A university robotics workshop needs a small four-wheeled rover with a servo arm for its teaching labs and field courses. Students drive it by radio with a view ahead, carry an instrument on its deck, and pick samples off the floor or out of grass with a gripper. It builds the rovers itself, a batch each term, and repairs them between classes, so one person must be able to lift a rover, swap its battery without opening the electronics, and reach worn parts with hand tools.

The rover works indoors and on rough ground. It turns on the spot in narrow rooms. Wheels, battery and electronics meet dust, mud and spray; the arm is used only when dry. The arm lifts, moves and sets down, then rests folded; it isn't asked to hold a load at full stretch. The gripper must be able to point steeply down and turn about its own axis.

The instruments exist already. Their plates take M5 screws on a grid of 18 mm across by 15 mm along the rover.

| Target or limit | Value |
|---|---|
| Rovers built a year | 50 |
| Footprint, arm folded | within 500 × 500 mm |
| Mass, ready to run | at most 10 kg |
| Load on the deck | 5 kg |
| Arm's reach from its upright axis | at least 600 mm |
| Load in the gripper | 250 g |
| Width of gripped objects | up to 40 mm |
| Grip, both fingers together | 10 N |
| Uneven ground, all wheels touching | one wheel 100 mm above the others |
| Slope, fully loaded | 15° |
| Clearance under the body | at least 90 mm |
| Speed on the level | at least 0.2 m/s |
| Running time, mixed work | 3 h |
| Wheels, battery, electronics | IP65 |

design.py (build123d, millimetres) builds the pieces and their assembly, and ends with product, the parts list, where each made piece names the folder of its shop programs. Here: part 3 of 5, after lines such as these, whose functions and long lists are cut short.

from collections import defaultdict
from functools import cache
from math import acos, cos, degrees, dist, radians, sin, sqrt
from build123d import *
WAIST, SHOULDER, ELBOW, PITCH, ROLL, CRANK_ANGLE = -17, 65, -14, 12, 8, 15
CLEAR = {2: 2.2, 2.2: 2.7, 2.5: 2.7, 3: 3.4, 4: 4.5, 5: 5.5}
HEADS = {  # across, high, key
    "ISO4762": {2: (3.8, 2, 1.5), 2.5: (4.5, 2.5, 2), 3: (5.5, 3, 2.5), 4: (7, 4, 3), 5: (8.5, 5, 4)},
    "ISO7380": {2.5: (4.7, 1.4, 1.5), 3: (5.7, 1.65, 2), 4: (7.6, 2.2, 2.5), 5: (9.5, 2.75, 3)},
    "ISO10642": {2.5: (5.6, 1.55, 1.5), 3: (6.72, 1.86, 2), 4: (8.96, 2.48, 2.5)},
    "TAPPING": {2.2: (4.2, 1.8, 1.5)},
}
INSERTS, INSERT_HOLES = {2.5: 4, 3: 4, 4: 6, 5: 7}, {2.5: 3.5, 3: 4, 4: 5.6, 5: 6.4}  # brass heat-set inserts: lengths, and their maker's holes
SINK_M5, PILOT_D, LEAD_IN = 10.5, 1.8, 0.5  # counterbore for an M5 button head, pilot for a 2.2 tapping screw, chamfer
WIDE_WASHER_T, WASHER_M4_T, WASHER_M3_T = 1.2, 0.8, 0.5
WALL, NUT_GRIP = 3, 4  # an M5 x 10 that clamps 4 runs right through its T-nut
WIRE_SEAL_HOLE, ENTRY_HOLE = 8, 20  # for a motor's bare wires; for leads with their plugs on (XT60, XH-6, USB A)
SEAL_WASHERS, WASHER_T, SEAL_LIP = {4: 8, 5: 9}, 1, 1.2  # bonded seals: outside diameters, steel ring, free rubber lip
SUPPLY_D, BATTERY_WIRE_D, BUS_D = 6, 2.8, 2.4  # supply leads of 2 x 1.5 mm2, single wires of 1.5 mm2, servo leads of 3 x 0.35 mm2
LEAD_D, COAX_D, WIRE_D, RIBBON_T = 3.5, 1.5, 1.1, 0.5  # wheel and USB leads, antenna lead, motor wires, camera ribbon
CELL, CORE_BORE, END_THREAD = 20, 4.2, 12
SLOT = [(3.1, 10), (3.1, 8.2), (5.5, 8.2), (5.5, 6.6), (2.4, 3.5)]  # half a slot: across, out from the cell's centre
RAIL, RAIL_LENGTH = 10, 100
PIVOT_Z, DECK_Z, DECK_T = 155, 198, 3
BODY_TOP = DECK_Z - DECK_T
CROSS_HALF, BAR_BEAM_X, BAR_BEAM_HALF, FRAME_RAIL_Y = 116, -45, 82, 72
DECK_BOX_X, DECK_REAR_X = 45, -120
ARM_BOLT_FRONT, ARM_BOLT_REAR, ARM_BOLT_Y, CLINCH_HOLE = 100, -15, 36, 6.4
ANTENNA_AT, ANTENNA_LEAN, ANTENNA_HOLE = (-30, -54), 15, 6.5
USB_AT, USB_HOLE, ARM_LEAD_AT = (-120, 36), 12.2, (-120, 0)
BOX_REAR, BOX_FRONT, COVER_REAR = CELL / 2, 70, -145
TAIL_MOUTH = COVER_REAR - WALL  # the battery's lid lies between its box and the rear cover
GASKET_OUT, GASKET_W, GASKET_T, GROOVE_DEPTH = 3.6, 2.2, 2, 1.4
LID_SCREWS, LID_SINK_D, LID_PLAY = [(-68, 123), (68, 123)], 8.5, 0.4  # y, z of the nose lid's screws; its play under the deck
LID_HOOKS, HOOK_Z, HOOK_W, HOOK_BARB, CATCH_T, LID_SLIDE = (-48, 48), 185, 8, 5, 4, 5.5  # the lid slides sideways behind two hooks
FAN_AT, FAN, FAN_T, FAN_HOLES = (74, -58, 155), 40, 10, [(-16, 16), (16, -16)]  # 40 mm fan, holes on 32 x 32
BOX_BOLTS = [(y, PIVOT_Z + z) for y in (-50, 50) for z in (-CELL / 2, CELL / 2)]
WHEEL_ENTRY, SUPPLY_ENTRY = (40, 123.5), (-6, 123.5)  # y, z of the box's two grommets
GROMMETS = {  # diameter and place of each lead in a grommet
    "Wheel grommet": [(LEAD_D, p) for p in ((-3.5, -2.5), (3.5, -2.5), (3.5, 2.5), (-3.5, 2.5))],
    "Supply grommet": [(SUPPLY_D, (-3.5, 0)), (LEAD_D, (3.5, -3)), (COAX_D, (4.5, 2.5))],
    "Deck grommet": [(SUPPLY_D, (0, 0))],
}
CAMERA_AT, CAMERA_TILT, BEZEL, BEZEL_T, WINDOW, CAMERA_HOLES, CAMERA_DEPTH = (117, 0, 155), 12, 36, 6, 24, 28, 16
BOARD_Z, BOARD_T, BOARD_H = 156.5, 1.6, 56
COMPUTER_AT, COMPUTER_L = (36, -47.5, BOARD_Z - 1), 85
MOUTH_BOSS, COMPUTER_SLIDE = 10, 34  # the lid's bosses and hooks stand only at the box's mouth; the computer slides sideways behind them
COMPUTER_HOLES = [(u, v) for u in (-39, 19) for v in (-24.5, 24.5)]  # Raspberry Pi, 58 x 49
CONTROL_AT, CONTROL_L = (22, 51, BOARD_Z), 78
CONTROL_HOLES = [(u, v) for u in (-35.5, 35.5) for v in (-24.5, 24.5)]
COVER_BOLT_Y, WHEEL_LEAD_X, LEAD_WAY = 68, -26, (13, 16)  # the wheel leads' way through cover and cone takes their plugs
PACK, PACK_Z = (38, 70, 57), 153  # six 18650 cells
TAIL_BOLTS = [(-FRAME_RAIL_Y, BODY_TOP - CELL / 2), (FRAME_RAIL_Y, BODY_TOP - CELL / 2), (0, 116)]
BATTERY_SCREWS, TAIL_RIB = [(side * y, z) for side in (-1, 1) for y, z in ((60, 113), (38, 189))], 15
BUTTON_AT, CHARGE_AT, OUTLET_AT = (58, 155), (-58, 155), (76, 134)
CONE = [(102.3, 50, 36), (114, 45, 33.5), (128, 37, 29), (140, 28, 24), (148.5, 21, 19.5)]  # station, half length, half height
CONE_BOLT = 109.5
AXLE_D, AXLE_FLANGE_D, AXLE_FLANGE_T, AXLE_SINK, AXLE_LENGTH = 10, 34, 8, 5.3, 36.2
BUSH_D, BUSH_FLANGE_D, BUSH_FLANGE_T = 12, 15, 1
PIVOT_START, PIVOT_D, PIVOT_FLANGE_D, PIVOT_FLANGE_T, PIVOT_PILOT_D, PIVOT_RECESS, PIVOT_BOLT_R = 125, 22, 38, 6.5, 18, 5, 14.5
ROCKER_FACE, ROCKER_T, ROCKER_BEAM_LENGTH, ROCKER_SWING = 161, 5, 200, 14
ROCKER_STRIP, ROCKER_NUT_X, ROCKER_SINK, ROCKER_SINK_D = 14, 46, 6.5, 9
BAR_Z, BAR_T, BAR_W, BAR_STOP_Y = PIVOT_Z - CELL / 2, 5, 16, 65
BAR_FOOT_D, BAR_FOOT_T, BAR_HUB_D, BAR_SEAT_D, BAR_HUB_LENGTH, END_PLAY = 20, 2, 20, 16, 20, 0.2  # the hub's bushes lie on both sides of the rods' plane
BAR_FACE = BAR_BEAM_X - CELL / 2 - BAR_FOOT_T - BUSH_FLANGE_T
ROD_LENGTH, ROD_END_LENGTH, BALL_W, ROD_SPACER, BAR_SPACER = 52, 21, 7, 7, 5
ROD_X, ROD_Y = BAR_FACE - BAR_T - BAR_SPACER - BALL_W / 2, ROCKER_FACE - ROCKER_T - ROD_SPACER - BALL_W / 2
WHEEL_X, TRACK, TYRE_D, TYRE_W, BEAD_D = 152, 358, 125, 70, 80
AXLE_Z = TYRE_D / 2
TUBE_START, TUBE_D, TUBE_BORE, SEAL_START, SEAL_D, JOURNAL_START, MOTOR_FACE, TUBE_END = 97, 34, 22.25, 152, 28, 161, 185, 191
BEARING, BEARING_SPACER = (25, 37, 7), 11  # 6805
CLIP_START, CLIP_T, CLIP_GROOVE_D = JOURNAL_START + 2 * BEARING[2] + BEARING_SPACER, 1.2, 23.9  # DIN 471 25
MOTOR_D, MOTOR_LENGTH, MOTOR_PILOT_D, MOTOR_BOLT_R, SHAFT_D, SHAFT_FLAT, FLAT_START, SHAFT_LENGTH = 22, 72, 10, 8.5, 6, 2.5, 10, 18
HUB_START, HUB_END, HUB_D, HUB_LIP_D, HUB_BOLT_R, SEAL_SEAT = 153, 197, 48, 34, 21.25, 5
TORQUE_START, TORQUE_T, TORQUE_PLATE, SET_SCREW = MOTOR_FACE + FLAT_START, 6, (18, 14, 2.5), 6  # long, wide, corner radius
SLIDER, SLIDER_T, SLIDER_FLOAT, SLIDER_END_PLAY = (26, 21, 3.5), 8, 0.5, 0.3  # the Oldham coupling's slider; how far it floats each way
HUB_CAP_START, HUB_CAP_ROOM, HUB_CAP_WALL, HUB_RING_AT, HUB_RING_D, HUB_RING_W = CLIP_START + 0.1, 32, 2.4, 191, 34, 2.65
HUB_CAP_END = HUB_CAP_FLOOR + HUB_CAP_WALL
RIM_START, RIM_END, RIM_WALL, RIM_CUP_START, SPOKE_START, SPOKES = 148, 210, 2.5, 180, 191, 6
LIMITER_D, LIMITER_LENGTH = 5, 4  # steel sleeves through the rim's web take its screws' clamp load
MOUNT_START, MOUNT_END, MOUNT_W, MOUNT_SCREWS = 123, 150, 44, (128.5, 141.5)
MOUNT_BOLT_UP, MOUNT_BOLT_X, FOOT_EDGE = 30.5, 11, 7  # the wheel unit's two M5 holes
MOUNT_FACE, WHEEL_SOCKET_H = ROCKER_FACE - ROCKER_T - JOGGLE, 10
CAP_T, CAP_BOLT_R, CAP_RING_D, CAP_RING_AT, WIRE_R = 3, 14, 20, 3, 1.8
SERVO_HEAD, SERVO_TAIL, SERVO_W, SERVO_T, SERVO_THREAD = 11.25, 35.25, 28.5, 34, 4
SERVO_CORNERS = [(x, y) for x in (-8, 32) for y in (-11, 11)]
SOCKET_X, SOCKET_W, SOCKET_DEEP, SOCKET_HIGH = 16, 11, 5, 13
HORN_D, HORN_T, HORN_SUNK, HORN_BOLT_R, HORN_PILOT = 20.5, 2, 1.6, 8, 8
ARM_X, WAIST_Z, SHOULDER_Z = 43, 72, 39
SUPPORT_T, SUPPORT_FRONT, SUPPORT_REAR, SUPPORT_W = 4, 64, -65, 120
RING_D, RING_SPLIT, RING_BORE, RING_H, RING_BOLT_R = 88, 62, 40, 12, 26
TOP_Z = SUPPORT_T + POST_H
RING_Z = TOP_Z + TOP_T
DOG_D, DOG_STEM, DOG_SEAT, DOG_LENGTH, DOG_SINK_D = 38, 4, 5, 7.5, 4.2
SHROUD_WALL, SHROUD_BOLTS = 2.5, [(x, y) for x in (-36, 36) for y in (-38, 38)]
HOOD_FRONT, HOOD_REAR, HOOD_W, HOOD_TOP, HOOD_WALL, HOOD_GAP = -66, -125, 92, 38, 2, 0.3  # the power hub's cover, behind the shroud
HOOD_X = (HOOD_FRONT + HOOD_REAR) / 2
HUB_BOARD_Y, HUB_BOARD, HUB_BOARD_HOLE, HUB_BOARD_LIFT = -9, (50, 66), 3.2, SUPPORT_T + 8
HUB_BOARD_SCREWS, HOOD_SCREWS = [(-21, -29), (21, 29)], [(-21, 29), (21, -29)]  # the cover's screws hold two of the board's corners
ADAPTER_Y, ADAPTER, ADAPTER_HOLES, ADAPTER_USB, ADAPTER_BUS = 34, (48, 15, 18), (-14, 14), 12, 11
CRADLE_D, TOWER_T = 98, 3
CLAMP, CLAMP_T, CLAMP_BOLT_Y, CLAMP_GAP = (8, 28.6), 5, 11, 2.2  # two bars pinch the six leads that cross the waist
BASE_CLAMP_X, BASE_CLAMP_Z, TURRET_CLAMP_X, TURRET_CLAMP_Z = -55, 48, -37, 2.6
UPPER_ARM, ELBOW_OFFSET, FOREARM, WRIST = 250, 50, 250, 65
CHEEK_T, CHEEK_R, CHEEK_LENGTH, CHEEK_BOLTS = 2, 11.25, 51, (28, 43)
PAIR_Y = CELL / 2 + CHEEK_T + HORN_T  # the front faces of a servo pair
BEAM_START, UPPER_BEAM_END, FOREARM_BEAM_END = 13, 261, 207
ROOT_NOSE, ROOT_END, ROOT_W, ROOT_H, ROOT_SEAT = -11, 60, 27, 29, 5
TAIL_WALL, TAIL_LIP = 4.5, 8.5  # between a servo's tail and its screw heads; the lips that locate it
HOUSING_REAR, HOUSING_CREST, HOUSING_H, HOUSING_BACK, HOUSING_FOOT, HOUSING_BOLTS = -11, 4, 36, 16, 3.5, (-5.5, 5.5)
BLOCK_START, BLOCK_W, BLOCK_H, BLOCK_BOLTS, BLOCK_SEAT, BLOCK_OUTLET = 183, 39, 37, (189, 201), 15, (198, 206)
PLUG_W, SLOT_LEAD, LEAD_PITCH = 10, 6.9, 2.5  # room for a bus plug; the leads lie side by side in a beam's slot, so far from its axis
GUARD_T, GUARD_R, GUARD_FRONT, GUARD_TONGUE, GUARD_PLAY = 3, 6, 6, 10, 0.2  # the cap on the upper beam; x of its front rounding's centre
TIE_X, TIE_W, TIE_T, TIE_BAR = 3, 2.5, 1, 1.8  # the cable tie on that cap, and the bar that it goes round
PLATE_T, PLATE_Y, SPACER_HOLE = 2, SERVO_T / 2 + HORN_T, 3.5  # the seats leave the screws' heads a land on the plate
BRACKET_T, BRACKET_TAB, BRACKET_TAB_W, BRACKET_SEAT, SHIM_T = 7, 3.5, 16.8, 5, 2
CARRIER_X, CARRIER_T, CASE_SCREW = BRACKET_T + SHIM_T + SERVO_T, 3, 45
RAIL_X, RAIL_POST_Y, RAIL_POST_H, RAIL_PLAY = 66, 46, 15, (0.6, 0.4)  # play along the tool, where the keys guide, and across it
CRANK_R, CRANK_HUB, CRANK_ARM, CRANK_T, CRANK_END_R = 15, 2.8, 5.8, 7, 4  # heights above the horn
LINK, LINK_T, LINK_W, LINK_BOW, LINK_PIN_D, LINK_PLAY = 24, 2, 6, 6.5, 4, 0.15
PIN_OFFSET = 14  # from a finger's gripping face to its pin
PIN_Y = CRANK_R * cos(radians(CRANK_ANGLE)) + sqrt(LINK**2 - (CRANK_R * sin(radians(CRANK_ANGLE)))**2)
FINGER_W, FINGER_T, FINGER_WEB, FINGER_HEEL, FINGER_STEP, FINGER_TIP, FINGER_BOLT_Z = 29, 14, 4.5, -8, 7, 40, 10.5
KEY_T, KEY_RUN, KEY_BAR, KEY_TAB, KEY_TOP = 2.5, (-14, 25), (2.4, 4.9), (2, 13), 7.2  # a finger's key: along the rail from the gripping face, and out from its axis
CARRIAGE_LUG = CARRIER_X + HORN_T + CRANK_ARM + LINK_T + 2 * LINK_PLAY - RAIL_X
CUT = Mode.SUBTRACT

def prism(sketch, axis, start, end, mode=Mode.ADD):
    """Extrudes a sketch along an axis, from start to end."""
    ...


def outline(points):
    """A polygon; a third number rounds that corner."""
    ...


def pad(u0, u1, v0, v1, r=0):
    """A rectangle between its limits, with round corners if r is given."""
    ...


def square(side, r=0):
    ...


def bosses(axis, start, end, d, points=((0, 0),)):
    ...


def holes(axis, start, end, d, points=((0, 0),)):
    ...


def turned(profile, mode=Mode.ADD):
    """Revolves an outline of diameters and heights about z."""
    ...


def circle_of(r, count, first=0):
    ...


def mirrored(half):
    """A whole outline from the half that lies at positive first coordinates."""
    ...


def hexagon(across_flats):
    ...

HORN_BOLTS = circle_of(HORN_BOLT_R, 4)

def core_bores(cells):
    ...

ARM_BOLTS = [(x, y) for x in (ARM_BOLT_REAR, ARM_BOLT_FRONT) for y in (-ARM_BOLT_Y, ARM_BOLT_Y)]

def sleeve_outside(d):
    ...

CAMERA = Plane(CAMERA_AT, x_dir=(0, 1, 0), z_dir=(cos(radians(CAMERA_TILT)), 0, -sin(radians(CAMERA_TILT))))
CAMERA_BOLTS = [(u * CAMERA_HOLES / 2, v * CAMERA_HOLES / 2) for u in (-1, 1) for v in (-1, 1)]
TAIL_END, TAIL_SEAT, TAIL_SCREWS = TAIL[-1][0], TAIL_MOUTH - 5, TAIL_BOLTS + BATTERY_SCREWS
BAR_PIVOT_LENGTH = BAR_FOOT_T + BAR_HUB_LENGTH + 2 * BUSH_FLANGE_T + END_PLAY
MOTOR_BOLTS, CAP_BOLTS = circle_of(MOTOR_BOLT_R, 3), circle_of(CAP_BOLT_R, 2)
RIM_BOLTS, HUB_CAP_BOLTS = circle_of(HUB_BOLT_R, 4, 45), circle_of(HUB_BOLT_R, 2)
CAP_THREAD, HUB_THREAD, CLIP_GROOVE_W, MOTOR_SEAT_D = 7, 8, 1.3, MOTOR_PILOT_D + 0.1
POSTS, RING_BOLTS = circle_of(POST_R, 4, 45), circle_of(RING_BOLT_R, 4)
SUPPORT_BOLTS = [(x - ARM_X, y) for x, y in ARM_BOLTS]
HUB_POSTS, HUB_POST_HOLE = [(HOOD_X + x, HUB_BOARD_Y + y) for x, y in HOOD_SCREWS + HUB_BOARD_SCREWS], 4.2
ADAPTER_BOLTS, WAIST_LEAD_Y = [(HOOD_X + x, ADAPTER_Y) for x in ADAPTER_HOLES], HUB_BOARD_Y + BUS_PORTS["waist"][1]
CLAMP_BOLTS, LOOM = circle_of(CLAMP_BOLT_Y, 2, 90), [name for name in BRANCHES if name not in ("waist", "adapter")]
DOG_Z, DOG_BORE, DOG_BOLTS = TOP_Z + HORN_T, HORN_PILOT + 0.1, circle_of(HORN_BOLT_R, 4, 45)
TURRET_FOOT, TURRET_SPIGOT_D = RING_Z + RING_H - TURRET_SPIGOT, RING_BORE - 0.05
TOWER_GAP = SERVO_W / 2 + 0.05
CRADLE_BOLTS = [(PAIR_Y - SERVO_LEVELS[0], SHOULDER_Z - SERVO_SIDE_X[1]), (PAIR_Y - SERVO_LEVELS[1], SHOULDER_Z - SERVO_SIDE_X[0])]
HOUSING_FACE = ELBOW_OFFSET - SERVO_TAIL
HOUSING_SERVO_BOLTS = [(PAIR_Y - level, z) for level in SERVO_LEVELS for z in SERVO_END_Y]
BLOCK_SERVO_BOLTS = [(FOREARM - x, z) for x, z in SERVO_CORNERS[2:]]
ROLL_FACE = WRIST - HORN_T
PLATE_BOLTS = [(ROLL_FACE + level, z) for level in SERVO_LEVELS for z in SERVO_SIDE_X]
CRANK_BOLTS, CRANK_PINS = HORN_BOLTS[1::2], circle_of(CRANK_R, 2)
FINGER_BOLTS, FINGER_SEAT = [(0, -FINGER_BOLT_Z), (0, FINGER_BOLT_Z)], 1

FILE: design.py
@cache
def make_rod_end():
    """Housing of a female M4 rod end; the ball's bore lies along z, the shank along x."""
    with BuildPart() as part:
        bosses("z", -2.5, 2.5, 14)
        bosses("x", 6, ROD_END_LENGTH, 7)
        Sphere(4.53, mode=CUT)
        holes("x", ROD_END_LENGTH - 12, ROD_END_LENGTH, 4)
    return part.part


@cache
def make_rod_ball():
    with BuildPart() as part:
        Sphere(4.5)
        prism(square(10), "z", -BALL_W / 2, BALL_W / 2, Mode.INTERSECT)
        holes("z", -BALL_W, BALL_W, 4.05)
    return part.part


# ======== Standard parts

@cache
def make_screw(standard, d, length):
    head, high, key = HEADS[standard][d]
    crown = {"ISO4762": [(d, 0), (head, 0), (head, high * 0.9), (head * 0.91, high), (0, high)],
             "ISO7380": [(d, 0), (head, 0), (head, high * 0.15), (head * 0.9, high * 0.4), (head * 0.68, high * 0.8), (head * 0.42, high), (0, high)],
             "ISO10642": [(d, -high), (head, 0), (0, 0)],
             "TAPPING": [(d, 0), (head, 0), (head, high * 0.55), (head * 0.67, high), (0, high)]}[standard]
    with BuildPart() as part:
        turned([(0, -length), (d * 0.76, -length), (d, d * 0.12 - length), *crown])
        prism(hexagon(key), "z", crown[-1][1] - high * 0.55, crown[-1][1], CUT)
    return part.part


@cache
def make_ring(bore, outside, start, end):
    """Washers, spacers, inserts, rods and bearing rings."""
    with BuildPart() as part:
        turned([(bore, start), (outside, start), (outside, end), (bore, end)])
    return part.part


@cache
def make_sealing_washer(d):
    """The screw clamps the steel ring, and so squeezes the rubber lip inside it by a sixth."""
    outside, lip, proud = SEAL_WASHERS[d], (d + SEAL_WASHERS[d]) / 2, (SEAL_LIP - WASHER_T) / 2
    with BuildPart() as part:
        turned([(d, -proud), (lip, -proud), (lip, 0), (outside, 0), (outside, WASHER_T), (lip, WASHER_T), (lip, WASHER_T + proud), (d, WASHER_T + proud)])
    return part.part


@cache
def make_nut(d, across_flats, high, collar=0):
    """Nuts and hexagon standoffs; collar: the nylon insert of a locknut."""
    with BuildPart() as part:
        extrude(hexagon(across_flats), high)
        if collar:
            bosses("z", high, high + collar, across_flats - 0.8)
        holes("z", 0, high + collar, d)
    return part.part


T_NUT_TOP, T_NUT_BOTTOM = -0.5, -5.5


@cache
def make_t_nut(d):
    """For slot 6; z = 0 is the profile's face, and the slot runs along x. Its sprung ball bears on the slot's floor, so that it stays where it is put."""
    lip = SLOT[1][1] - CELL / 2
    with BuildPart() as part:
        prism(outline(mirrored([(2.95, T_NUT_TOP), (2.95, lip), (5, lip), (5, -3.5), (3.1, T_NUT_BOTTOM)])), "x", -7, 4.5)
        with Locations((-4.8, 0, SLOT[-1][1] - CELL / 2 + 1.5)):
            Sphere(1.5)
        holes("z", T_NUT_BOTTOM, 0, d)
    return part.part


@cache
def make_servo_spacer():
    """z = 0 is the wrist plate's inner face."""
    shank, long = SPACER_HOLE + 0.06, PLATE_Y - SERVO_W / 2
    with BuildPart() as part:
        turned([(CLEAR[2.5], 0.2 - PLATE_T), (shank - 0.5, 0.2 - PLATE_T), (shank, 0.5 - PLATE_T), (shank, 0), (5, 0), (5, long), (CLEAR[2.5], long)])
    return part.part


@cache
def make_set_screw():
    with BuildPart() as part:
        turned([(0, -SET_SCREW), (3.1, -SET_SCREW), (4, 0.5 - SET_SCREW), (4, 0), (0, 0)])
        prism(hexagon(2), "z", -2.3, 0, CUT)
    return part.part


@cache
def make_cable_tie():
    """Drawn tight round two leads that lie on z = 0 and the bar under them, with its tail cut off."""
    with BuildPart() as part:
        prism(pad(-LEAD_PITCH - TIE_T, LEAD_PITCH + TIE_T, -TIE_BAR - TIE_T, BUS_D + TIE_T, TIE_T), "x", -TIE_W / 2, TIE_W / 2)
        prism(pad(-LEAD_PITCH, LEAD_PITCH, -TIE_BAR, BUS_D), "x", -TIE_W, TIE_W, CUT)
        prism(pad(LEAD_PITCH, LEAD_PITCH + 3.5, 0, 4, 0.5), "x", -2.2, 2.2)
    return part.part


@cache
def make_slot_bolt():
    """Square-headed M3 bolt for slot 3; z = 0 is the rail's face."""
    with BuildPart() as part:
        prism(outline(mirrored([(2.7, -1), (2.7, -1.45), (1.6, -2.55)])), "x", -2.7, 2.7)
        bosses("z", -1, 5, 3)
    return part.part


@cache
def make_link_pin():
    """Low-head shoulder screw; z = 0 is its shoulder."""
    shoulder = LINK_T + 2 * LINK_PLAY
    with BuildPart() as part:
        turned([(0, CRANK_HUB - CRANK_ARM), (3, CRANK_HUB - CRANK_ARM), (3, 0), (LINK_PIN_D, 0), (LINK_PIN_D, shoulder), (7, shoulder), (7, shoulder + 0.5), (5.5, shoulder + 1.3), (3, shoulder + 1.6), (0, shoulder + 1.6)])
        prism(hexagon(2), "z", shoulder + 0.4, shoulder + 2, CUT)
    return part.part

@cache
def make_bush(length):
    outside = BUSH_D + 0.06  # pressed into an H7 seat
    with BuildPart() as part:
        turned([(AXLE_D + 0.03, -length + BUSH_FLANGE_T), (BUSH_D - 0.5, -length + BUSH_FLANGE_T), (outside, -length + BUSH_FLANGE_T + 0.8), (outside, 0), (BUSH_FLANGE_D, 0), (BUSH_FLANGE_D, BUSH_FLANGE_T), (AXLE_D + 1, BUSH_FLANGE_T), (AXLE_D + 0.03, BUSH_FLANGE_T - LEAD_IN)])
    return part.part


@cache
def make_clinch_nut():
    with BuildPart() as part:
        turned([(5, -0.9), (CLINCH_HOLE, -0.9), (CLINCH_HOLE, 0), (8.7, 0), (8.7, 2), (5, 2)])
    return part.part


@cache
def make_o_ring(bore, cord):
    with BuildPart() as part:
        Torus((bore + cord) / 2, cord / 2)
    return part.part


@cache
def make_shaft_seal():
    """A main lip and a dust lip, with grease between them."""
    with BuildPart() as part:
        turned([(BEARING[1], 0), (BEARING[1], 4), (BEARING[1] - 2, 4), (BEARING[1] - 2, 1.2), (SEAL_D + 3, 1.2), (SEAL_D + 2, 3.6), (SEAL_D + 0.4, 3.6), (SEAL_D - 0.6, 2.8), (SEAL_D + 1, 1.4), (SEAL_D - 0.3, 0.4), (SEAL_D + 0.6, 0)])
    return part.part


@cache
def make_circlip():
    with BuildPart() as part:
        turned([(CLIP_GROOVE_D, 0), (28.5, 0), (28.5, CLIP_T), (CLIP_GROOVE_D, CLIP_T)])
        prism(pad(0, 20, -1, 1), "z", 0, CLIP_T, CUT)
    return part.part


@cache
def make_grommet(name=None):
    """Seals leads in a wall from z = 0 to 3; without a name, a motor's wires."""
    hole, leads = (ENTRY_HOLE, GROMMETS[name]) if name else (WIRE_SEAL_HOLE, [(WIRE_D, p) for p in circle_of(WIRE_R, len(WIRE_COLOURS))])
    with BuildPart() as part:
        turned([(0, -1.5), (hole + 2.5, -1.5), (hole + 2.5, 0), (hole, 0), (hole, WALL), (hole + 1.5, WALL), (hole, WALL + 1.5), (0, WALL + 1.5)])
        for d, point in leads:
            holes("z", -1.5, WALL + 1.5, d, [point])
    return part.part


@cache
def make_end_cap():
    with BuildPart() as part:
        extrude(pad(-CELL, CELL, -CELL / 2, CELL / 2, 1.5), 3)
        bosses("z", -6, 0, CORE_BORE + 0.08, core_bores(2))
    return part.part


# ======== Where each copy stands, which body carries it, and the order of assembly

X, Y, Z = Vector(1, 0, 0), Vector(0, 1, 0), Vector(0, 0, 1)
ROVER = Rot(0, 0, -90)
BASE = ROVER * Pos(ARM_X, 0, DECK_Z)
TURRET = BASE * Pos(0, 0, WAIST_Z) * Rot(0, 0, WAIST)
UPPER = TURRET * Pos(0, 0, SHOULDER_Z) * Rot(0, SHOULDER, 0)
FORE = UPPER * Pos(ELBOW_OFFSET, 0, UPPER_ARM) * Rot(0, ELBOW, 0)
CUFF = FORE * Pos(FOREARM, 0, 0) * Rot(0, PITCH, 0)
HAND = CUFF * Pos(WRIST, 0, 0) * Rot(ROLL, 0, 0)
CRANK = HAND * Pos(CARRIER_X + HORN_T, 0, 0) * Rot(-CRANK_ANGLE, 0, 0)
SIDES, ENDS = {1: "left", -1: "right"}, {1: "front", -1: "rear"}

places, bodies, joins, units, stop_screws = defaultdict(list), defaultdict(list, body=[]), [], defaultdict(list), {}


def spot(frame, point=(0, 0, 0), z=Z, x=None):
    return frame * Plane(point, x_dir=x, z_dir=z).location


def world(frame, point):
    return [round(v, 4) for v in (frame * Pos(*point)).position]


def heading(frame, way):
    return [round(v, 7) for v in (frame * Pos(*way)).position - frame.position]


def copy(name, body, place, host=None, join="press"):
    """Adds a copy to a body, joined to its host if it has one, and gives its name."""
    places[name].append(place)
    bodies[body].append(label := f"{name}-{len(places[name])}")
    if host:
        joins.append([label, host, join])
    return label


def first(*labels):
    return {"put": list(labels)}


def put(labels, frame, way, travel):
    return {"put": [labels] if isinstance(labels, str) else list(labels), "from": heading(frame, way), "travel": travel}


def aside(name, steps, frame, way, travel):
    return [{"group": name, "steps": steps}, put("@" + name, frame, way, travel)]


def fasten(name, body, frame, points, head, travel=None):
    """One step for screws of one size whose heads look the same way."""
    return put([copy(name, body, spot(frame, p, head)) for p in points], frame, head, travel or float(name.rpartition("x")[2]) + 4)


def on_washers(washer, name, body, frame, points, head, travel=None, thick=WASHER_T):
    """Washers on the points, then a screw through each."""
    return [put([copy(washer, body, spot(frame, p, head)) for p in points], frame, head, travel or 5), fasten(name, body, frame * Pos(head * thick), points, head, travel)]


def heat_set(d, host, body, frame, points, face):
    return put([copy(f"Insert M{d}", body, spot(frame, p, face), host) for p in points], frame, face, INSERTS[d] + 2)


def slide_nuts(body, frame, spots, end, travel, d=5):
    """T-nuts go into their slots from a profile's end; spots: a point on its face, and the way that face looks."""
    return put([copy(f"T-nut M{d}", body, spot(frame, p, face, end)) for p, face in spots], frame, end, travel)


def servo(joint, case, horn, fixed, case_place, moving, horn_place):
    pair = [copy(case, fixed, case_place), copy(horn, moving, horn_place)]
    units[joint].append(pair)
    return pair


def wheel_frame(side, end):
    return spot(ROVER, (end * WHEEL_X, 0, AXLE_Z), side * Y, Z)


def rocker_frame(side):
    """z runs outward along the pivot axis, and y is upright."""
    return spot(ROVER, (0, 0, PIVOT_Z), side * Y, -side * X)


hubs = {}


def wheel_drive(side, end):
    rocker, wheel, frame = f"{SIDES[side]} rocker", f"{ENDS[end]} {SIDES[side]} wheel", wheel_frame(side, end)
    tube = frame * Rot(0, 0, 0 if side == end else 180)
    at = lambda station, of=frame: of * Pos(0, 0, station)
    steps = [first(copy("Motor tube", rocker, at(TUBE_START, tube))),
             put(servo(wheel, "Gearmotor", "Gearmotor shaft", rocker, at(MOTOR_FACE, tube), wheel, at(MOTOR_FACE)), frame, -Z, 110),
             fasten("Cap screw M2.5x10", rocker, tube, [(*p, TUBE_END) for p in MOTOR_BOLTS], Z),
             put(copy("Torque plate", wheel, at(TORQUE_START)), frame, Z, 10), fasten("Set screw M4x6", wheel, frame, [(-SHAFT_D / 2 - SET_SCREW, 0, TORQUE_START + TORQUE_T / 2)], -X)]
    mount = copy("Wheel mount", rocker, at(MOUNT_START))
    steps += aside(f"{wheel} mount", [first(mount), heat_set(5, mount, rocker, frame, [(MOUNT_BOLT_UP, y, MOUNT_FACE) for y in (-MOUNT_BOLT_X, MOUNT_BOLT_X)], Z)], frame, Z, 85)
    socket = spot(frame, (MOUNT_BOLT_UP, 0, MOUNT_START), -Z, X)
    steps += [put(copy("Wheel socket", rocker, socket), frame, -Z, 10), fasten("Tapping screw 2.2x6.5", rocker, socket, [(*p, 2) for p in circle_of(MOUNT_BOLT_X, 2, 90)], Z, 15)]
    steps.append(fasten("Button screw M4x10", rocker, tube, [(0, MOUNT_W / 2, station) for station in MOUNT_SCREWS], Y))
    hub = hubs[wheel] = copy("Wheel hub", wheel, at(HUB_START))
    steps += aside(f"{wheel} hub", [first(hub), put(copy("Shaft seal", wheel, at(HUB_START + SEAL_SEAT) * Rot(180, 0, 0), hub), frame, -Z, 8)], frame, Z, 55)
    bearing = lambda station: put([copy("Bearing inner ring", rocker, at(station)), copy("Bearing outer ring", wheel, at(station), hub)], frame, Z, 45)
    outer = CLIP_START - BEARING[2]
    hub_cap = [first(copy("Hub cap", wheel, at(HUB_CAP_START))), put(copy("Hub O-ring", wheel, at(HUB_RING_AT + HUB_RING_W / 2)), frame, -Z, 10)]
    steps += [bearing(JOURNAL_START), put(copy("Bearing spacer", wheel, at(outer) * Rot(180, 0, 0)), frame, Z, 40), bearing(outer),
              put(copy("Circlip", rocker, at(CLIP_START + CLIP_GROOVE_W - CLIP_T), steps[0]["put"][0], "snap"), frame, Z, 20),
              put(copy("Coupling slider", wheel, at(TORQUE_START + SLIDER_END_PLAY)), frame, Z, 12), *aside(f"{wheel} hub cap", hub_cap, frame, Z, 22),
              fasten("Cap screw M3x16", wheel, frame, [(*p, HUB_CAP_END) for p in HUB_CAP_BOLTS], Z)]
    lid = copy("Motor cap", rocker, at(TUBE_START - CAP_T))
    cap = [first(lid), put(copy("Cap O-ring", rocker, at(TUBE_START + CAP_RING_AT)), frame, Z, 8),
           put(copy("Wire seal", rocker, at(TUBE_START - CAP_T), lid, "snap"), frame, -Z, 8)]
    steps += aside(f"{wheel} cap", cap, frame, -Z, 12)
    steps.append(fasten("Button screw M3x8", rocker, frame, [(*p, TUBE_START - CAP_T) for p in CAP_BOLTS], -Z))
    return [*aside(f"{wheel} drive", steps, frame, -X, 30),
            fasten("Button screw M5x12", rocker, frame, [(MOUNT_BOLT_UP, y, MOUNT_FACE + ROCKER_T) for y in (-MOUNT_BOLT_X, MOUNT_BOLT_X)], Z)]


tyres = {}


def wheel(side, end):
    name, frame = f"{ENDS[end]} {SIDES[side]} wheel", wheel_frame(side, end)
    rim, middle = copy("Rim", name, frame * Pos(0, 0, RIM_START)), frame * Pos(0, 0, TRACK / 2)
    tyres[name] = copy("Tyre", name, middle, rim, "glue")
    tyre = aside(f"{name} tyre", [first(tyres[name]), put(copy("Tyre foam", name, middle), frame, Z, 70)], frame, Z, 70)
    limiters = put([copy("Compression limiter", name, frame * Pos(*p, HUB_CAP_END), rim) for p in RIM_BOLTS], frame, Z, 6)
    return [*aside(name, [first(rim), limiters, *tyre], frame, Z, 70),
            *on_washers("Washer M3", "Cap screw M3x20", name, frame, [(*p, HUB_CAP_END + LIMITER_LENGTH) for p in RIM_BOLTS], Z, 24, WASHER_M3_T)]


def link_rod(side):
    rocker, rod = f"{SIDES[side]} rocker", f"{SIDES[side]} rod"
    frame = ROVER * Pos(ROD_X, side * ROD_Y, PIVOT_Z)
    low, high = spot(frame, (0, 0, 0), Y, Z), spot(frame, (0, 0, ROD_LENGTH), X, -Z)
    return [first(copy("Link rod", rod, frame * Pos(0, 0, ROD_LENGTH / 2 + 15))),
            put(copy("Thin nut M4", rod, frame * Pos(0, 0, ROD_END_LENGTH)), frame, -Z, 15),
            put(copy("Thin nut M4", rod, frame * Pos(0, 0, ROD_LENGTH - ROD_END_LENGTH - 2)), frame, Z, 15),
            put([copy("Rod end", rod, low), copy("Rod end ball", rocker, low)], frame, -Z, 15),
            put([copy("Rod end", rod, high), copy("Rod end ball", "differential bar", high)], frame, Z, 15)]


def rocker(side):
    name, frame, rod_x, half = f"{SIDES[side]} rocker", rocker_frame(side), -side * ROD_X, ROCKER_BEAM_LENGTH / 2
    inner, middle = ROCKER_FACE - ROCKER_T, ROCKER_FACE + CELL
    steps = [put(copy(f"{SIDES[side].title()} side cone", "body", frame * Pos(0, 0, CONE[0][0])), frame, Z, 55),
             fasten("Button screw M5x10", "body", frame, [(0, -CELL - NUT_GRIP, CONE_BOLT)], -Y, 25)]
    hub = copy("Pivot hub", name, frame * Pos(0, 0, PIVOT_START))
    steps += aside(f"{name} hub", [first(hub), put(copy("Pivot bush", name, spot(frame, (0, 0, PIVOT_START), -Z), hub), frame, -Z, 12),
                                   put(copy("Pivot bush", name, frame * Pos(0, 0, inner - PIVOT_RECESS), hub), frame, Z, 20)], frame, Z, 35)
    steps += [put(copy("Wide washer M5", "body", frame * Pos(0, 0, CROSS_HALF + AXLE_LENGTH)), frame, Z, 12),
              fasten("Button screw M5x10", "body", frame, [(0, 0, CROSS_HALF + AXLE_LENGTH + WIDE_WASHER_T)], Z, 20)]
    beam = copy("Rocker beam", name, spot(frame, (-half, 0, middle), X, Z))
    own = [first(beam), slide_nuts(name, frame, [((x, 0, ROCKER_FACE), -Z) for x in (-ROCKER_NUT_X, ROCKER_NUT_X)], -side * X, 160),
           slide_nuts(name, frame, [((rod_x, 0, ROCKER_FACE), -Z)], side * X, 45, 4),
           *[put(copy("End cap", name, spot(frame, (end * half, 0, middle), end * X, Z), beam), frame, end * X, 10) for end in ENDS],
           put(copy("Rocker plate", name, spot(frame, (0, 0, ROCKER_FACE), -Z, -X)), frame, -Z, 10),
           *on_washers("Washer M5", "Button screw M5x12", name, frame, [(x, 0, inner) for x in (-ROCKER_NUT_X, ROCKER_NUT_X)], -Z),
           *wheel_drive(side, 1), *wheel_drive(side, -1),
           put(copy("Rod spacer", name, frame * Pos(rod_x, 0, inner - ROD_SPACER)), frame, -Z, 10),
           *aside(f"{SIDES[side]} rod", link_rod(side), frame, -Z, 10),
           fasten("Cap screw M4x25", name, frame, [(rod_x, 0, ROD_Y - BALL_W / 2)], -Z)]
    top = ROVER * Pos(0, side * ROD_Y, PIVOT_Z + ROD_LENGTH)
    return [*steps, *aside(name, own, frame, Z, 60),
            fasten("Cap screw M5x45", name, frame, [(x, 0, middle + CELL - ROCKER_SINK) for x in (-PIVOT_BOLT_R, PIVOT_BOLT_R)], Z, 55),
            put(copy("Bar spacer", "differential bar", spot(top, (BAR_FACE - BAR_T, 0, 0), -X)), top, Z, 15),
            fasten("Cap screw M4x25", "differential bar", top, [(ROD_X - BALL_W / 2, 0, 0)], -X),
            put(copy("Locknut M4", "differential bar", spot(top, (BAR_FACE, 0, 0), X)), top, X, 10)]


def cross_beam():
    steps = [first(copy("Cross beam", "body", spot(ROVER, (0, -CROSS_HALF, PIVOT_Z), Y, Z)))]
    for side in SIDES:
        frame = rocker_frame(side)
        nuts = [((0, side * FRAME_RAIL_Y, PIVOT_Z + CELL), Z), ((0, side * CONE_BOLT, PIVOT_Z - CELL), -Z), *[((BOX_REAR, y, z), X) for y, z in BOX_BOLTS if y * side > 0]]
        steps += [slide_nuts("body", ROVER, nuts, side * Y, 80),
                  put(copy("Pivot axle", "body", spot(frame, (0, 0, CROSS_HALF), Z, Y)), frame, Z, 10),
                  fasten("Cap screw M5x12", "body", frame, [(0, y, CROSS_HALF + AXLE_FLANGE_T - AXLE_SINK) for y, _ in core_bores(2)], Z, 50)]
    return steps


CONTROL, COMPUTER, LENS = spot(ROVER, CONTROL_AT, X, Y), spot(ROVER, COMPUTER_AT, X, Y), ROVER * CAMERA.location
WIFI, FAN_FRAME = COMPUTER * Pos(COMPUTER_L / 2 + 2, 1, BOARD_T + 11.75), spot(ROVER, FAN_AT, X, Y)
ENTRIES = {"Wheel grommet": spot(ROVER, (BOX_REAR, *WHEEL_ENTRY), X, Y), "Supply grommet": spot(ROVER, (BOX_REAR, *SUPPLY_ENTRY), X, Y)}
OUTLET = spot(ROVER, (COVER_REAR, *OUTLET_AT), X, Y)


def electronics():
    """The leads are threaded through the bare holes with their plugs on; the slit grommets go round them afterwards."""
    box = copy("Electronics box", "body", ROVER)
    steps = aside("electronics box", [first(box), heat_set(4, box, "body", ROVER, [(BOX_FRONT, *p) for p in LID_SCREWS], X),
                                      heat_set(5, box, "body", ROVER, [(DECK_BOX_X, side * FRAME_RAIL_Y, BODY_TOP) for side in SIDES], Z),
                                      put([copy("Box sleeve", "body", spot(ROVER, (BOX_REAR, *p), X), box, "glue") for p in BOX_BOLTS], ROVER, X, 65)], ROVER, X, 10)
    steps += on_washers("Sealing washer M5", "Button screw M5x12", "body", ROVER, [(BOX_REAR + sleeve_outside(5)[-1][1], *p) for p in BOX_BOLTS], X, 70)
    steps.append(put([copy(name, "body", place, box, "snap") for name, place in ENTRIES.items()], ROVER, -X, 30))
    for name, frame, pattern, way_out in (("Computer", COMPUTER, COMPUTER_HOLES, [3 * X, COMPUTER_SLIDE * Y, 45 * X]), ("Control board", CONTROL, CONTROL_HOLES, [65 * X])):
        steps += [{"put": [copy(name, "body", frame)], "path": [heading(ROVER, move) for move in way_out]},
                  fasten("Tapping screw 2.2x6.5", "body", frame, [(*p, BOARD_T) for p in pattern], Z, 65)]
    return [*steps, put(copy("Wireless adapter", "body", WIFI, "Computer-1"), ROVER, Y, 14),
            put(copy("Lid gasket", "body", spot(ROVER, (BOX_FRONT - GROOVE_DEPTH, 0, 0), X, Y)), ROVER, X, 15)]


def nose():
    """The lid goes on last, as it does in service. Ribbon and fan lead are plugged in while it stands 160 ahead; then up under the deck, back, sideways behind the hooks, and two screws."""
    lid, seat = copy("Nose lid", "body", ROVER), LENS * Pos(0, 0, -BEZEL_T / 2)
    steps = [first(lid), put([copy("Lid sleeve", "body", spot(ROVER, (BOX_FRONT, *p), X), lid, "glue") for p in LID_SCREWS], ROVER, X, 45),
             put(copy("Camera gasket", "body", seat * Pos(0, 0, -GROOVE_DEPTH)), LENS, Z, 10),
             put(copy("Camera window", "body", seat), LENS, Z, 10), put(copy("Camera bezel", "body", seat), LENS, Z, 10),
             {"put": [copy("Camera", "body", LENS * Pos(0, 0, -CAMERA_DEPTH))], "path": [heading(LENS, -14 * Z), heading(ROVER, -35 * X)]},
             fasten("Tapping screw 2.2x19", "body", LENS, [(*p, -CAMERA_DEPTH - BOARD_T) for p in CAMERA_BOLTS], -Z, 40),
             put(copy("Fan", "body", FAN_FRAME), ROVER, -X, 20), fasten("Tapping screw 2.2x19", "body", FAN_FRAME, [(*p, 0) for p in FAN_HOLES], -Z)]
    way_out = [LID_SLIDE * Y, (CATCH_T + HOOK_BARB + 1) * X, -5 * Z, WHEEL_X * X, TRACK * Y]
    return [{"group": "nose", "steps": steps}, {"put": ["@nose"], "path": [heading(ROVER, move) for move in way_out]},
            *on_washers("Sealing washer M4", "Cap screw M4x16", "body", ROVER, [(BOX_FRONT + sleeve_outside(4)[-1][1], *p) for p in LID_SCREWS], X, 45)]


def panel_part(name, nut, place, thickness):
    return [put(copy(name, "body", place), place, Z, 40), put(copy(nut, "body", spot(place, (0, 0, -thickness), -Z)), place, -Z, 35)]


def deck():
    plate, rear = copy("Deck", "body", ROVER * Pos(0, 0, BODY_TOP)), BAR_BEAM_X - CELL / 2
    steps = [first(plate), put([copy("Clinch nut M5", "body", spot(ROVER, (*p, BODY_TOP), -Z), plate) for p in ARM_BOLTS], ROVER, -Z, 6),
             put(copy("Deck grommet", "body", spot(ROVER, (*ARM_LEAD_AT, DECK_Z), -Z)), ROVER, Z, 8),
             *panel_part("Antenna", "Antenna nut", ROVER * Pos(*ANTENNA_AT, DECK_Z), DECK_T), *panel_part("USB socket", "USB socket nut", ROVER * Pos(*USB_AT, DECK_Z), DECK_T)]
    for side in SIDES:
        rail = [first(copy("Frame rail", "body", spot(ROVER, (BOX_REAR, side * FRAME_RAIL_Y, BODY_TOP - CELL / 2), -X, Z))),
                slide_nuts("body", ROVER, [((DECK_REAR_X, side * FRAME_RAIL_Y, BODY_TOP), Z)], -X, 35)]
        steps += aside(f"{SIDES[side]} frame rail", rail, ROVER, -Z, 10)

    def bolt_down(x, length):
        return on_washers("Washer M5", f"Button screw M5x{length}", "body", ROVER, [(x, side * FRAME_RAIL_Y, DECK_Z) for side in SIDES], Z)
    steps += bolt_down(DECK_REAR_X, 10)
    own = [first(copy("Bar beam", "body", spot(ROVER, (BAR_BEAM_X, -BAR_BEAM_HALF, PIVOT_Z), Y, Z))), slide_nuts("body", ROVER, [((rear, 0, BAR_Z), -X)], Y, 95)]
    for side in SIDES:
        stop = (rear, side * BAR_STOP_Y, BAR_Z + CELL)
        own += [slide_nuts("body", ROVER, [((BAR_BEAM_X, side * FRAME_RAIL_Y, PIVOT_Z + CELL), Z), ((BAR_BEAM_X, side * COVER_BOLT_Y, PIVOT_Z - CELL), -Z), (stop, -X)], side * Y, 25),
                *on_washers("Washer M5", "Cap screw M5x6", "body", ROVER, [stop], -X)]
        stop_screws[side] = own[-1]["put"][0]
    pivot, name = spot(ROVER, (rear, 0, BAR_Z), -X), "differential bar"
    face, end = BAR_FOOT_T + BUSH_FLANGE_T, BAR_PIVOT_LENGTH
    bar = copy("Differential bar", name, spot(ROVER, (BAR_FACE - BAR_T, 0, BAR_Z), X, Y))
    hub = copy("Bar hub", name, pivot * Pos(0, 0, face), bar)
    seesaw = [first(bar), put(hub, pivot, Z, 8), put(copy("Pivot bush", name, spot(pivot, (0, 0, face), -Z), hub), pivot, -Z, 12),
              put(copy("Pivot bush", name, pivot * Pos(0, 0, face + BAR_HUB_LENGTH), hub), pivot, Z, 12)]
    own += [put(copy("Bar pivot", "body", pivot), pivot, Z, 12), *aside(name, seesaw, pivot, Z, 28),
            put(copy("Wide washer M5", "body", pivot * Pos(0, 0, end)), pivot, Z, 5), fasten("Button screw M5x30", "body", pivot, [(0, 0, end + WIDE_WASHER_T)], Z)]
    steps += [*aside("bar beam", own, ROVER, -Z, 10), *bolt_down(BAR_BEAM_X, 30)]
    return [*aside("deck", steps, ROVER, Z, 70), *bolt_down(0, 30), *bolt_down(DECK_BOX_X, 10)]


def covers():
    """The battery is a sealed module of its own; its plug is screwed on outside the rover and goes back through the bulkhead with it."""
    cover, box, seam = copy("Rear cover", "body", ROVER), copy("Battery box", "body", ROVER), spot(ROVER, (TAIL_MOUTH, 0, 0), X, Y)
    lid = [first(copy("Battery lid", "body", seam)), *panel_part("Battery socket", "Socket nut", OUTLET, WALL)]
    tail = [first(box), heat_set(3, box, "body", seam, [(*p, 0) for p in BATTERY_SCREWS], Z),
            *panel_part("Power button", "Button nut", spot(ROVER, (TAIL_END, *BUTTON_AT), -X), WALL), *panel_part("Charging jack", "Jack nut", spot(ROVER, (TAIL_END, *CHARGE_AT), -X), WALL),
            put(copy("Battery pack", "body", ROVER * Pos(TAIL_MOUTH - 0.1 - PACK[0] / 2, 0, PACK_Z)), ROVER, X, 45),
            put(copy("Battery gasket", "body", seam * Pos(0, 0, -GROOVE_DEPTH)), ROVER, X, 8), *aside("battery lid", lid, ROVER, X, 20),
            fasten("Countersunk screw M3x8", "body", seam, [(*p, WALL) for p in BATTERY_SCREWS], Z), put(copy("Battery plug", "body", OUTLET), ROVER, X, 12)]
    bulkhead = [first(cover), heat_set(5, cover, "body", ROVER, [(COVER_REAR, *TAIL_BOLTS[2])], -X)]
    return [*aside("rear cover", bulkhead, ROVER, -Z, 100),
            fasten("Button screw M5x10", "body", ROVER, [(BAR_BEAM_X, side * COVER_BOLT_Y, PIVOT_Z - CELL - NUT_GRIP) for side in SIDES], -Z, 40),
            *aside("battery", tail, ROVER, -X, 90), fasten("Button screw M5x20", "body", ROVER, [(TAIL_SEAT, *p) for p in TAIL_BOLTS], -X, 65)]


POWER_HUB, BUS_ADAPTER = BASE * Pos(HOOD_X, HUB_BOARD_Y, HUB_BOARD_LIFT), BASE * Pos(HOOD_X, ADAPTER_Y, SUPPORT_T)
WAIST_SERVO = BASE * Pos(0, 0, TOP_Z)
BASE_CLAMP, TURRET_CLAMP = spot(BASE, (BASE_CLAMP_X, WAIST_LEAD_Y, BASE_CLAMP_Z), -X, Z), TURRET * Pos(TURRET_CLAMP_X, 0, TURRET_CLAMP_Z)


def arm_base():
    plate, shroud, turret = copy("Support plate", "body", BASE), copy("Base shroud", "body", BASE * Pos(0, 0, SUPPORT_T)), BASE * Rot(0, 0, WAIST)
    top = [first(copy("Base top plate", "body", WAIST_SERVO)),
           put(servo("waist", "Strong servo", "Strong horn", "body", WAIST_SERVO, "turret", turret * Pos(0, 0, TOP_Z)), BASE, -Z, 10),
           fasten("Cap screw M2.5x6", "body", BASE, [(*p, RING_Z) for p in SERVO_CORNERS[:2]], Z), fasten("Countersunk screw M2.5x6", "body", BASE, [(*p, RING_Z) for p in SERVO_CORNERS[2:]], Z)]
    dog, cradle = turret * Pos(0, 0, DOG_Z) * Rot(0, 0, 90), copy("Shoulder cradle", "turret", TURRET)
    skirt = [first(shroud), heat_set(4, shroud, "body", BASE, [(*p, SUPPORT_T) for p in SHROUD_BOLTS], -Z), heat_set(3, shroud, "body", BASE_CLAMP, [(*p, 0) for p in CLAMP_BOLTS], Z)]
    steps = [first(plate), put([copy("Board standoff", "body", BASE * Pos(*p), plate) for p in HUB_POSTS], BASE, -Z, 14),
             put(copy("Power hub", "body", POWER_HUB), BASE, Z, 10), fasten("Button screw M3x6", "body", POWER_HUB, [(*p, BOARD_T) for p in HUB_BOARD_SCREWS], Z),
             put(copy("Bus adapter", "body", BUS_ADAPTER), BASE, Z, 10), fasten("Countersunk screw M3x8", "body", BASE, [(*p, 0) for p in ADAPTER_BOLTS], -Z),
             put([copy("Base post", "body", BASE * Pos(*p, SUPPORT_T)) for p in POSTS], BASE, Z, 25), fasten("Countersunk screw M4x10", "body", BASE, [(*p, 0) for p in POSTS], -Z),
             *aside("waist servo", top, BASE, Z, 45),
             put(copy("Drive dog", "turret", dog), BASE, Z, 10), fasten("Cap screw M2x8", "turret", dog, [(*p, DOG_SEAT) for p in DOG_BOLTS], Z),
             put([copy("Slewing ring outer", "body", BASE * Pos(0, 0, RING_Z)), copy("Slewing ring inner", "turret", turret * Pos(0, 0, RING_Z))], BASE, Z, 16),
             fasten("Button screw M4x20", "body", BASE, [(*p, RING_Z + RING_H - 1) for p in POSTS], Z),
             put(copy("Drive cross", "turret", turret * Pos(0, 0, DOG_Z + DOG_LENGTH)), BASE, Z, 12), put(copy("Turret hub", "turret", turret * Pos(0, 0, TURRET_FOOT)), BASE, Z, 10),
             *aside("shroud", skirt, BASE, Z, 70), fasten("Countersunk screw M4x10", "body", BASE, [(*p, 0) for p in SHROUD_BOLTS], -Z),
             *aside("cradle", [first(cradle), heat_set(3, cradle, "turret", TURRET_CLAMP, [(*p, 0) for p in CLAMP_BOLTS], Z)], BASE, Z, 10),
             fasten("Button screw M4x16", "turret", TURRET, [(*p, 0) for p in RING_BOLTS], Z, 70)]
    return [*aside("arm base", steps, BASE, Z, 15), fasten("Cap screw M5x10", "body", BASE, [(*p, SUPPORT_T) for p in SUPPORT_BOLTS], Z)]


def hub_cover():
    """It goes on when the arm's leads are plugged in, and clamped on turret and base."""
    clamps = [step for body, seat in (("turret", TURRET_CLAMP), ("body", BASE_CLAMP))
              for step in (put(copy("Lead clamp", body, seat), seat, Z, 8), fasten("Button screw M3x8", body, seat, [(*p, CLAMP_T) for p in CLAMP_BOLTS], Z))]
    return [*clamps, put(copy("Hub cover", "body", BASE), BASE, Z, 40), fasten("Button screw M3x30", "body", POWER_HUB, [(*p, HOOD_TOP - HUB_BOARD_LIFT) for p in HOOD_SCREWS], Z)]


def link_root(name, body, root):
    """A beam with its root block; x runs along it from the joint's axis."""
    return [first(copy(name, body, spot(root, (BEAM_START, 0, 0), X, Y))),
            slide_nuts(body, root, [((x, side * CELL / 2, 0), side * Y) for x in CHEEK_BOLTS for side in SIDES], -X, 45),
            put(copy("Root block", body, root), root, -X, 55), fasten("Button screw M5x16", body, root, [(ROOT_SEAT, 0, 0)], -X, 35)]


def paired_servo(joint, fixed, case_place, body, root, side):
    """One servo of a pair, with its cheek, screwed to the side of a beam."""
    horn = spot(root, (0, side * PAIR_Y, 0), -side * Y, X)
    steps = [first(*servo(joint, "Strong servo", "Strong horn", fixed, case_place, body, horn)), put(copy("Fork cheek", body, horn * Pos(0, 0, HORN_T)), horn, Z, 6),
             fasten("Cap screw M2x5", body, horn, [(*p, HORN_T + CHEEK_T) for p in HORN_BOLTS], Z)]
    return [*aside(f"{SIDES[side]} {joint} servo", steps, root, side * Y, 12), fasten("Button screw M5x8", body, root, [(x, side * (CELL / 2 + CHEEK_T), 0) for x in CHEEK_BOLTS], side * Y, 50)]


SHOULDER_SERVO = {side: spot(TURRET, (0, side * PAIR_Y, SHOULDER_Z), -side * Y, -Z) for side in SIDES}
ELBOW_SERVO = {side: spot(UPPER, (ELBOW_OFFSET, side * PAIR_Y, UPPER_ARM), -side * Y, -X) for side in SIDES}
HOUSING = {side: UPPER * Pos(0, 0, UPPER_ARM) * Rot(90 - 90 * side, 0, 0) for side in SIDES}
GUARD = UPPER * Pos(0, 0, UPPER_BEAM_END)
PITCH_SERVO = spot(FORE, (FOREARM, -SERVO_T / 2, 0), -Y, -X)
ROLL_SERVO, GRIPPER_SERVO = spot(CUFF, (ROLL_FACE, 0, 0), X, Z), spot(HAND, (CARRIER_X, 0, 0), X, Z)


def upper_arm():
    root = UPPER * Rot(0, -90, 0)
    steps = link_root("Upper beam", "upper arm", root)
    guard = copy("Lead guard", "upper arm", GUARD)
    tie = {"put": [copy("Cable tie", "upper arm", GUARD * Pos(TIE_X, 0, GUARD_T), guard, "tie")], "in_place": "threaded"}
    steps += aside("lead guard", [first(guard), tie], UPPER, Z, 14)
    bolts = lambda y: [(0, y, UPPER_ARM + z) for z in HOUSING_BOLTS]
    foot = CELL / 2 + HOUSING_FOOT
    for side in SIDES:
        steps += [*paired_servo("shoulder", "turret", SHOULDER_SERVO[side], "upper arm", root, side), put(copy("Elbow housing", "upper arm", HOUSING[side]), UPPER, side * Y, 10),
                  put([copy("Washer M4", "upper arm", spot(UPPER, p, side * Y)) for p in bolts(side * foot)], UPPER, side * Y, 40)]
    steps += [fasten("Cap screw M4x35", "upper arm", UPPER, bolts(-foot - WASHER_M4_T), -Y, 72),
              put([copy("Locknut M4", "upper arm", spot(UPPER, p, Y, Z)) for p in bolts(foot + WASHER_M4_T)], UPPER, Y, 40)]
    return [*aside("upper arm", steps, TURRET, Z, 55),
            *[fasten("Button screw M2.5x6", "turret", TURRET, [(face * (TOWER_GAP + TOWER_T), side * y, z) for side in SIDES for y, z in CRADLE_BOLTS], face * X) for face in ENDS]]

def forearm():
    steps = link_root("Forearm beam", "forearm", FORE)
    steps.append(slide_nuts("forearm", FORE, [((x, side * CELL / 2, 0), side * Y) for x in BLOCK_BOLTS for side in SIDES], X, 35, 3))
    pitch = servo("wrist pitch", "Strong servo", "Strong horn", "forearm", PITCH_SERVO, "wrist", spot(CUFF, (0, -SERVO_T / 2, 0), -Y, X))
    block = [first(copy("Wrist block", "forearm", FORE)), put([*pitch, copy("Idler", "wrist", spot(CUFF, (0, SERVO_T / 2, 0), Y, X))], FORE, X, 15),
             *[fasten("Cap screw M2.5x6", "forearm", FORE, [(x, side * BLOCK_W / 2, z) for x, z in BLOCK_SERVO_BOLTS], side * Y) for side in SIDES]]
    steps += aside("wrist block", block, FORE, X, 35)
    for side in SIDES:
        steps.append(fasten("Cap screw M3x10", "forearm", FORE, [(x, side * BLOCK_SEAT, 0) for x in BLOCK_BOLTS], side * Y, 18))
        steps += paired_servo("elbow", "upper arm", ELBOW_SERVO[side], "forearm", FORE, side)
    return [*aside("forearm", steps, UPPER, X, 25),
            *[fasten("Cap screw M2.5x8", "upper arm", HOUSING[side], [(HOUSING_FACE - TAIL_WALL, *p) for p in HOUSING_SERVO_BOLTS], -X, 35) for side in SIDES]]


def wrist():
    """One plate, the roll servo onto its spacers, then the other plate."""
    steps = []
    for side in SIDES:
        plate, face = copy("Wrist plate", "wrist", spot(CUFF, (0, side * (PLATE_Y + PLATE_T / 2) + PLATE_T / 2, 0), -Y, X)), side * (PLATE_Y + PLATE_T)
        spacers = [copy("Servo spacer", "wrist", spot(CUFF, (x, side * PLATE_Y, z), -side * Y), plate) for x, z in PLATE_BOLTS]
        steps += [*aside(f"{SIDES[side]} wrist plate", [first(plate), put(spacers, CUFF, -side * Y, 5)], CUFF, side * Y, 12),
                  fasten("Cap screw M2x5", "wrist", CUFF, [(x, face, z) for x, z in HORN_BOLTS], side * Y)]
        if side > 0:
            steps.append(put(servo("wrist roll", "Roll servo", "Light horn", "wrist", ROLL_SERVO, "hand", spot(HAND, (-HORN_T, 0, 0), X, Z)), CUFF, -Y, 40))
        steps.append(fasten("Cap screw M2.5x10", "wrist", CUFF, [(x, face, z) for x, z in PLATE_BOLTS], side * Y))
    return steps


JAW = {side: HAND * Rot(90 - 90 * side, 0, 0) for side in SIDES}
CRANK_PIN = (CARRIER_X + HORN_T + CRANK_ARM, CRANK_R * cos(radians(CRANK_ANGLE)), -CRANK_R * sin(radians(CRANK_ANGLE)))


def gripper():
    bracket, crank = spot(HAND, z=X, x=Z), spot(CRANK, z=X, x=Y)
    steps = [put(copy("Gripper bracket", "hand", bracket), HAND, X, 8), fasten("Cap screw M2x8", "hand", bracket, [(*p, BRACKET_SEAT) for p in HORN_BOLTS], Z, 15),
             put(copy("Bracket shim", "hand", bracket * Pos(0, 0, BRACKET_T)), HAND, X, 8),
             put(servo("gripper", "Gripper servo", "Light horn", "hand", GRIPPER_SERVO, "crank", crank * Pos(0, 0, -HORN_T)), HAND, X, 10),
             put(copy("Rail carrier", "hand", spot(HAND, (CARRIER_X, 0, 0), X, Y)), HAND, X, 8),
             *[put(copy("Nut M2.5", "hand", spot(bracket, (x, y, BRACKET_TAB), -Z, X)), bracket, Y if y > 0 else -Y, 20) for x, y in SERVO_CORNERS],
             fasten("Case screw", "hand", GRIPPER_SERVO, [(*p, CARRIER_T) for p in SERVO_CORNERS], Z, CASE_SCREW + 4)]
    drive, rail = [first(copy("Gripper crank", "crank", crank))], [first(copy("Finger rail", "hand", spot(HAND, (RAIL_X, -RAIL_LENGTH / 2, 0), Y, X)))]
    for side, frame in JAW.items():
        name, slide = f"{SIDES[side]} finger", frame * Pos(RAIL_X, PIN_Y - PIN_OFFSET, 0)
        link = spot(frame, Vector(CRANK_PIN) + X * (LINK_PLAY + LINK_T), -X, (0, PIN_Y - CRANK_PIN[1], -CRANK_PIN[2]))
        drive += [put(copy("Gripper link", f"{SIDES[side]} link", link), HAND, X, 6), put(copy("Link pin", "crank", spot(frame, CRANK_PIN, X)), HAND, X, 8)]
        carriage = copy("Carriage", name, slide)
        jaw = [first(carriage), heat_set(2.5, carriage, name, slide, [(x, FINGER_T, z) for x, z in FINGER_BOLTS], Y),
               heat_set(3, carriage, name, slide, [(CARRIAGE_LUG, PIN_OFFSET, 0)], -X),
               put(copy("Finger key", name, spot(slide, (-KEY_T / 2, 0, 0), X, Y), carriage, "glue"), slide, -Y, 25),
               put(copy("Finger", name, slide), slide, -Y, 25), fasten("Countersunk screw M2.5x12", name, slide, [(x, FINGER_SEAT, z) for x, z in FINGER_BOLTS], -Y)]
        foot = (RAIL_X - RAIL / 2, RAIL_POST_Y, 0)
        rail += [*aside(name, jaw, frame, Y, 45), put(copy("Slot bolt", "hand", spot(frame, foot, -X, Y)), frame, Y, 10), put(copy("Rail post", "hand", spot(frame, foot, -X)), frame, -X, 10)]
    rail += aside("crank", drive, HAND, -X, 8)
    rail.append(put([copy("Link pin", f"{SIDES[side]} finger", spot(frame, (RAIL_X + CARRIAGE_LUG, PIN_Y, 0), -X)) for side, frame in JAW.items()], HAND, -X, 10))
    return [*steps, *aside("rail", rail, HAND, X, 10), fasten("Cap screw M2x10", "crank", crank, [(*p, CRANK_T) for p in CRANK_BOLTS], Z, 30),
            fasten("Button screw M3x8", "hand", HAND, [(CARRIER_X, side * RAIL_POST_Y, 0) for side in SIDES], -X)]


def lay_out():
    return [*cross_beam(), *electronics(), *deck(), *covers(), *rocker(1), *rocker(-1), *[step for side in SIDES for end in ENDS for step in wheel(side, end)],
            *arm_base(), *upper_arm(), *forearm(), *wrist(), *gripper(), *hub_cover(), *nose()]


# ======== Leads

PLUG_H, XT60_H = BOARD_T + 8, BOARD_T + 24
WIRE_COLOURS = ("#c0281e plastic", "#222224 plastic", "#5a3aa8 plastic", "#2a55c5 plastic", "#7fb52c plastic", "#d8c22a plastic")


def via(body, frame, *points):
    """Points of a lead on one body; a point may be a pair of its place and the way the lead runs there."""
    pairs = [p if isinstance(p[1], Vector) else (p, None) for p in points]
    return [(body, Vector(world(frame, p)), way and Vector(heading(frame, way))) for p, way in pairs]


def lead(d, *runs, finish="black rubber"):
    """Where no way is given, the lead runs along the circle through a point and its neighbours."""
    stops, through = [stop for run in runs for stop in run], []
    for k, (body, point, way) in enumerate(stops):
        if way is None:
            before, after = point - stops[k - 1][1], stops[k + 1][1] - point
            way = before.normalized() * after.length + after.normalized() * before.length
        through.append([body, [round(v, 2) for v in point], [round(v, 3) for v in way.normalized()]])
    return {"d": d, "finish": finish, "through": through}


def bend(x, y, z, r, start, end):
    """Points of a lead that runs round a centre, from one angle to another, counted from +x toward +z."""
    way = 1 if end > start else -1
    angles = [radians(angle) for angle in range(start, end + way, 45 * way)]
    return [((x + r * cos(a), y, z + r * sin(a)), way * Vector(-sin(a), 0, cos(a))) for a in angles]


def bus_socket(body, frame, edge, way):
    """A servo's socket; way is 1 for a lead that ends there, -1 for one that starts."""
    return via(body, frame, ((SOCKET_X, edge * (SERVO_W - SOCKET_DEEP) / 2, SOCKET_HIGH - SERVO_T - 5), way * Z))


def box_entry(name, number, way):
    """Straight through one of the electronics box's grommets, inward (1) or outward (-1)."""
    return via("body", ENTRIES[name], *[((*GROMMETS[name][number][1], z), way * Z) for z in (-4, WALL + 3)[::way]])
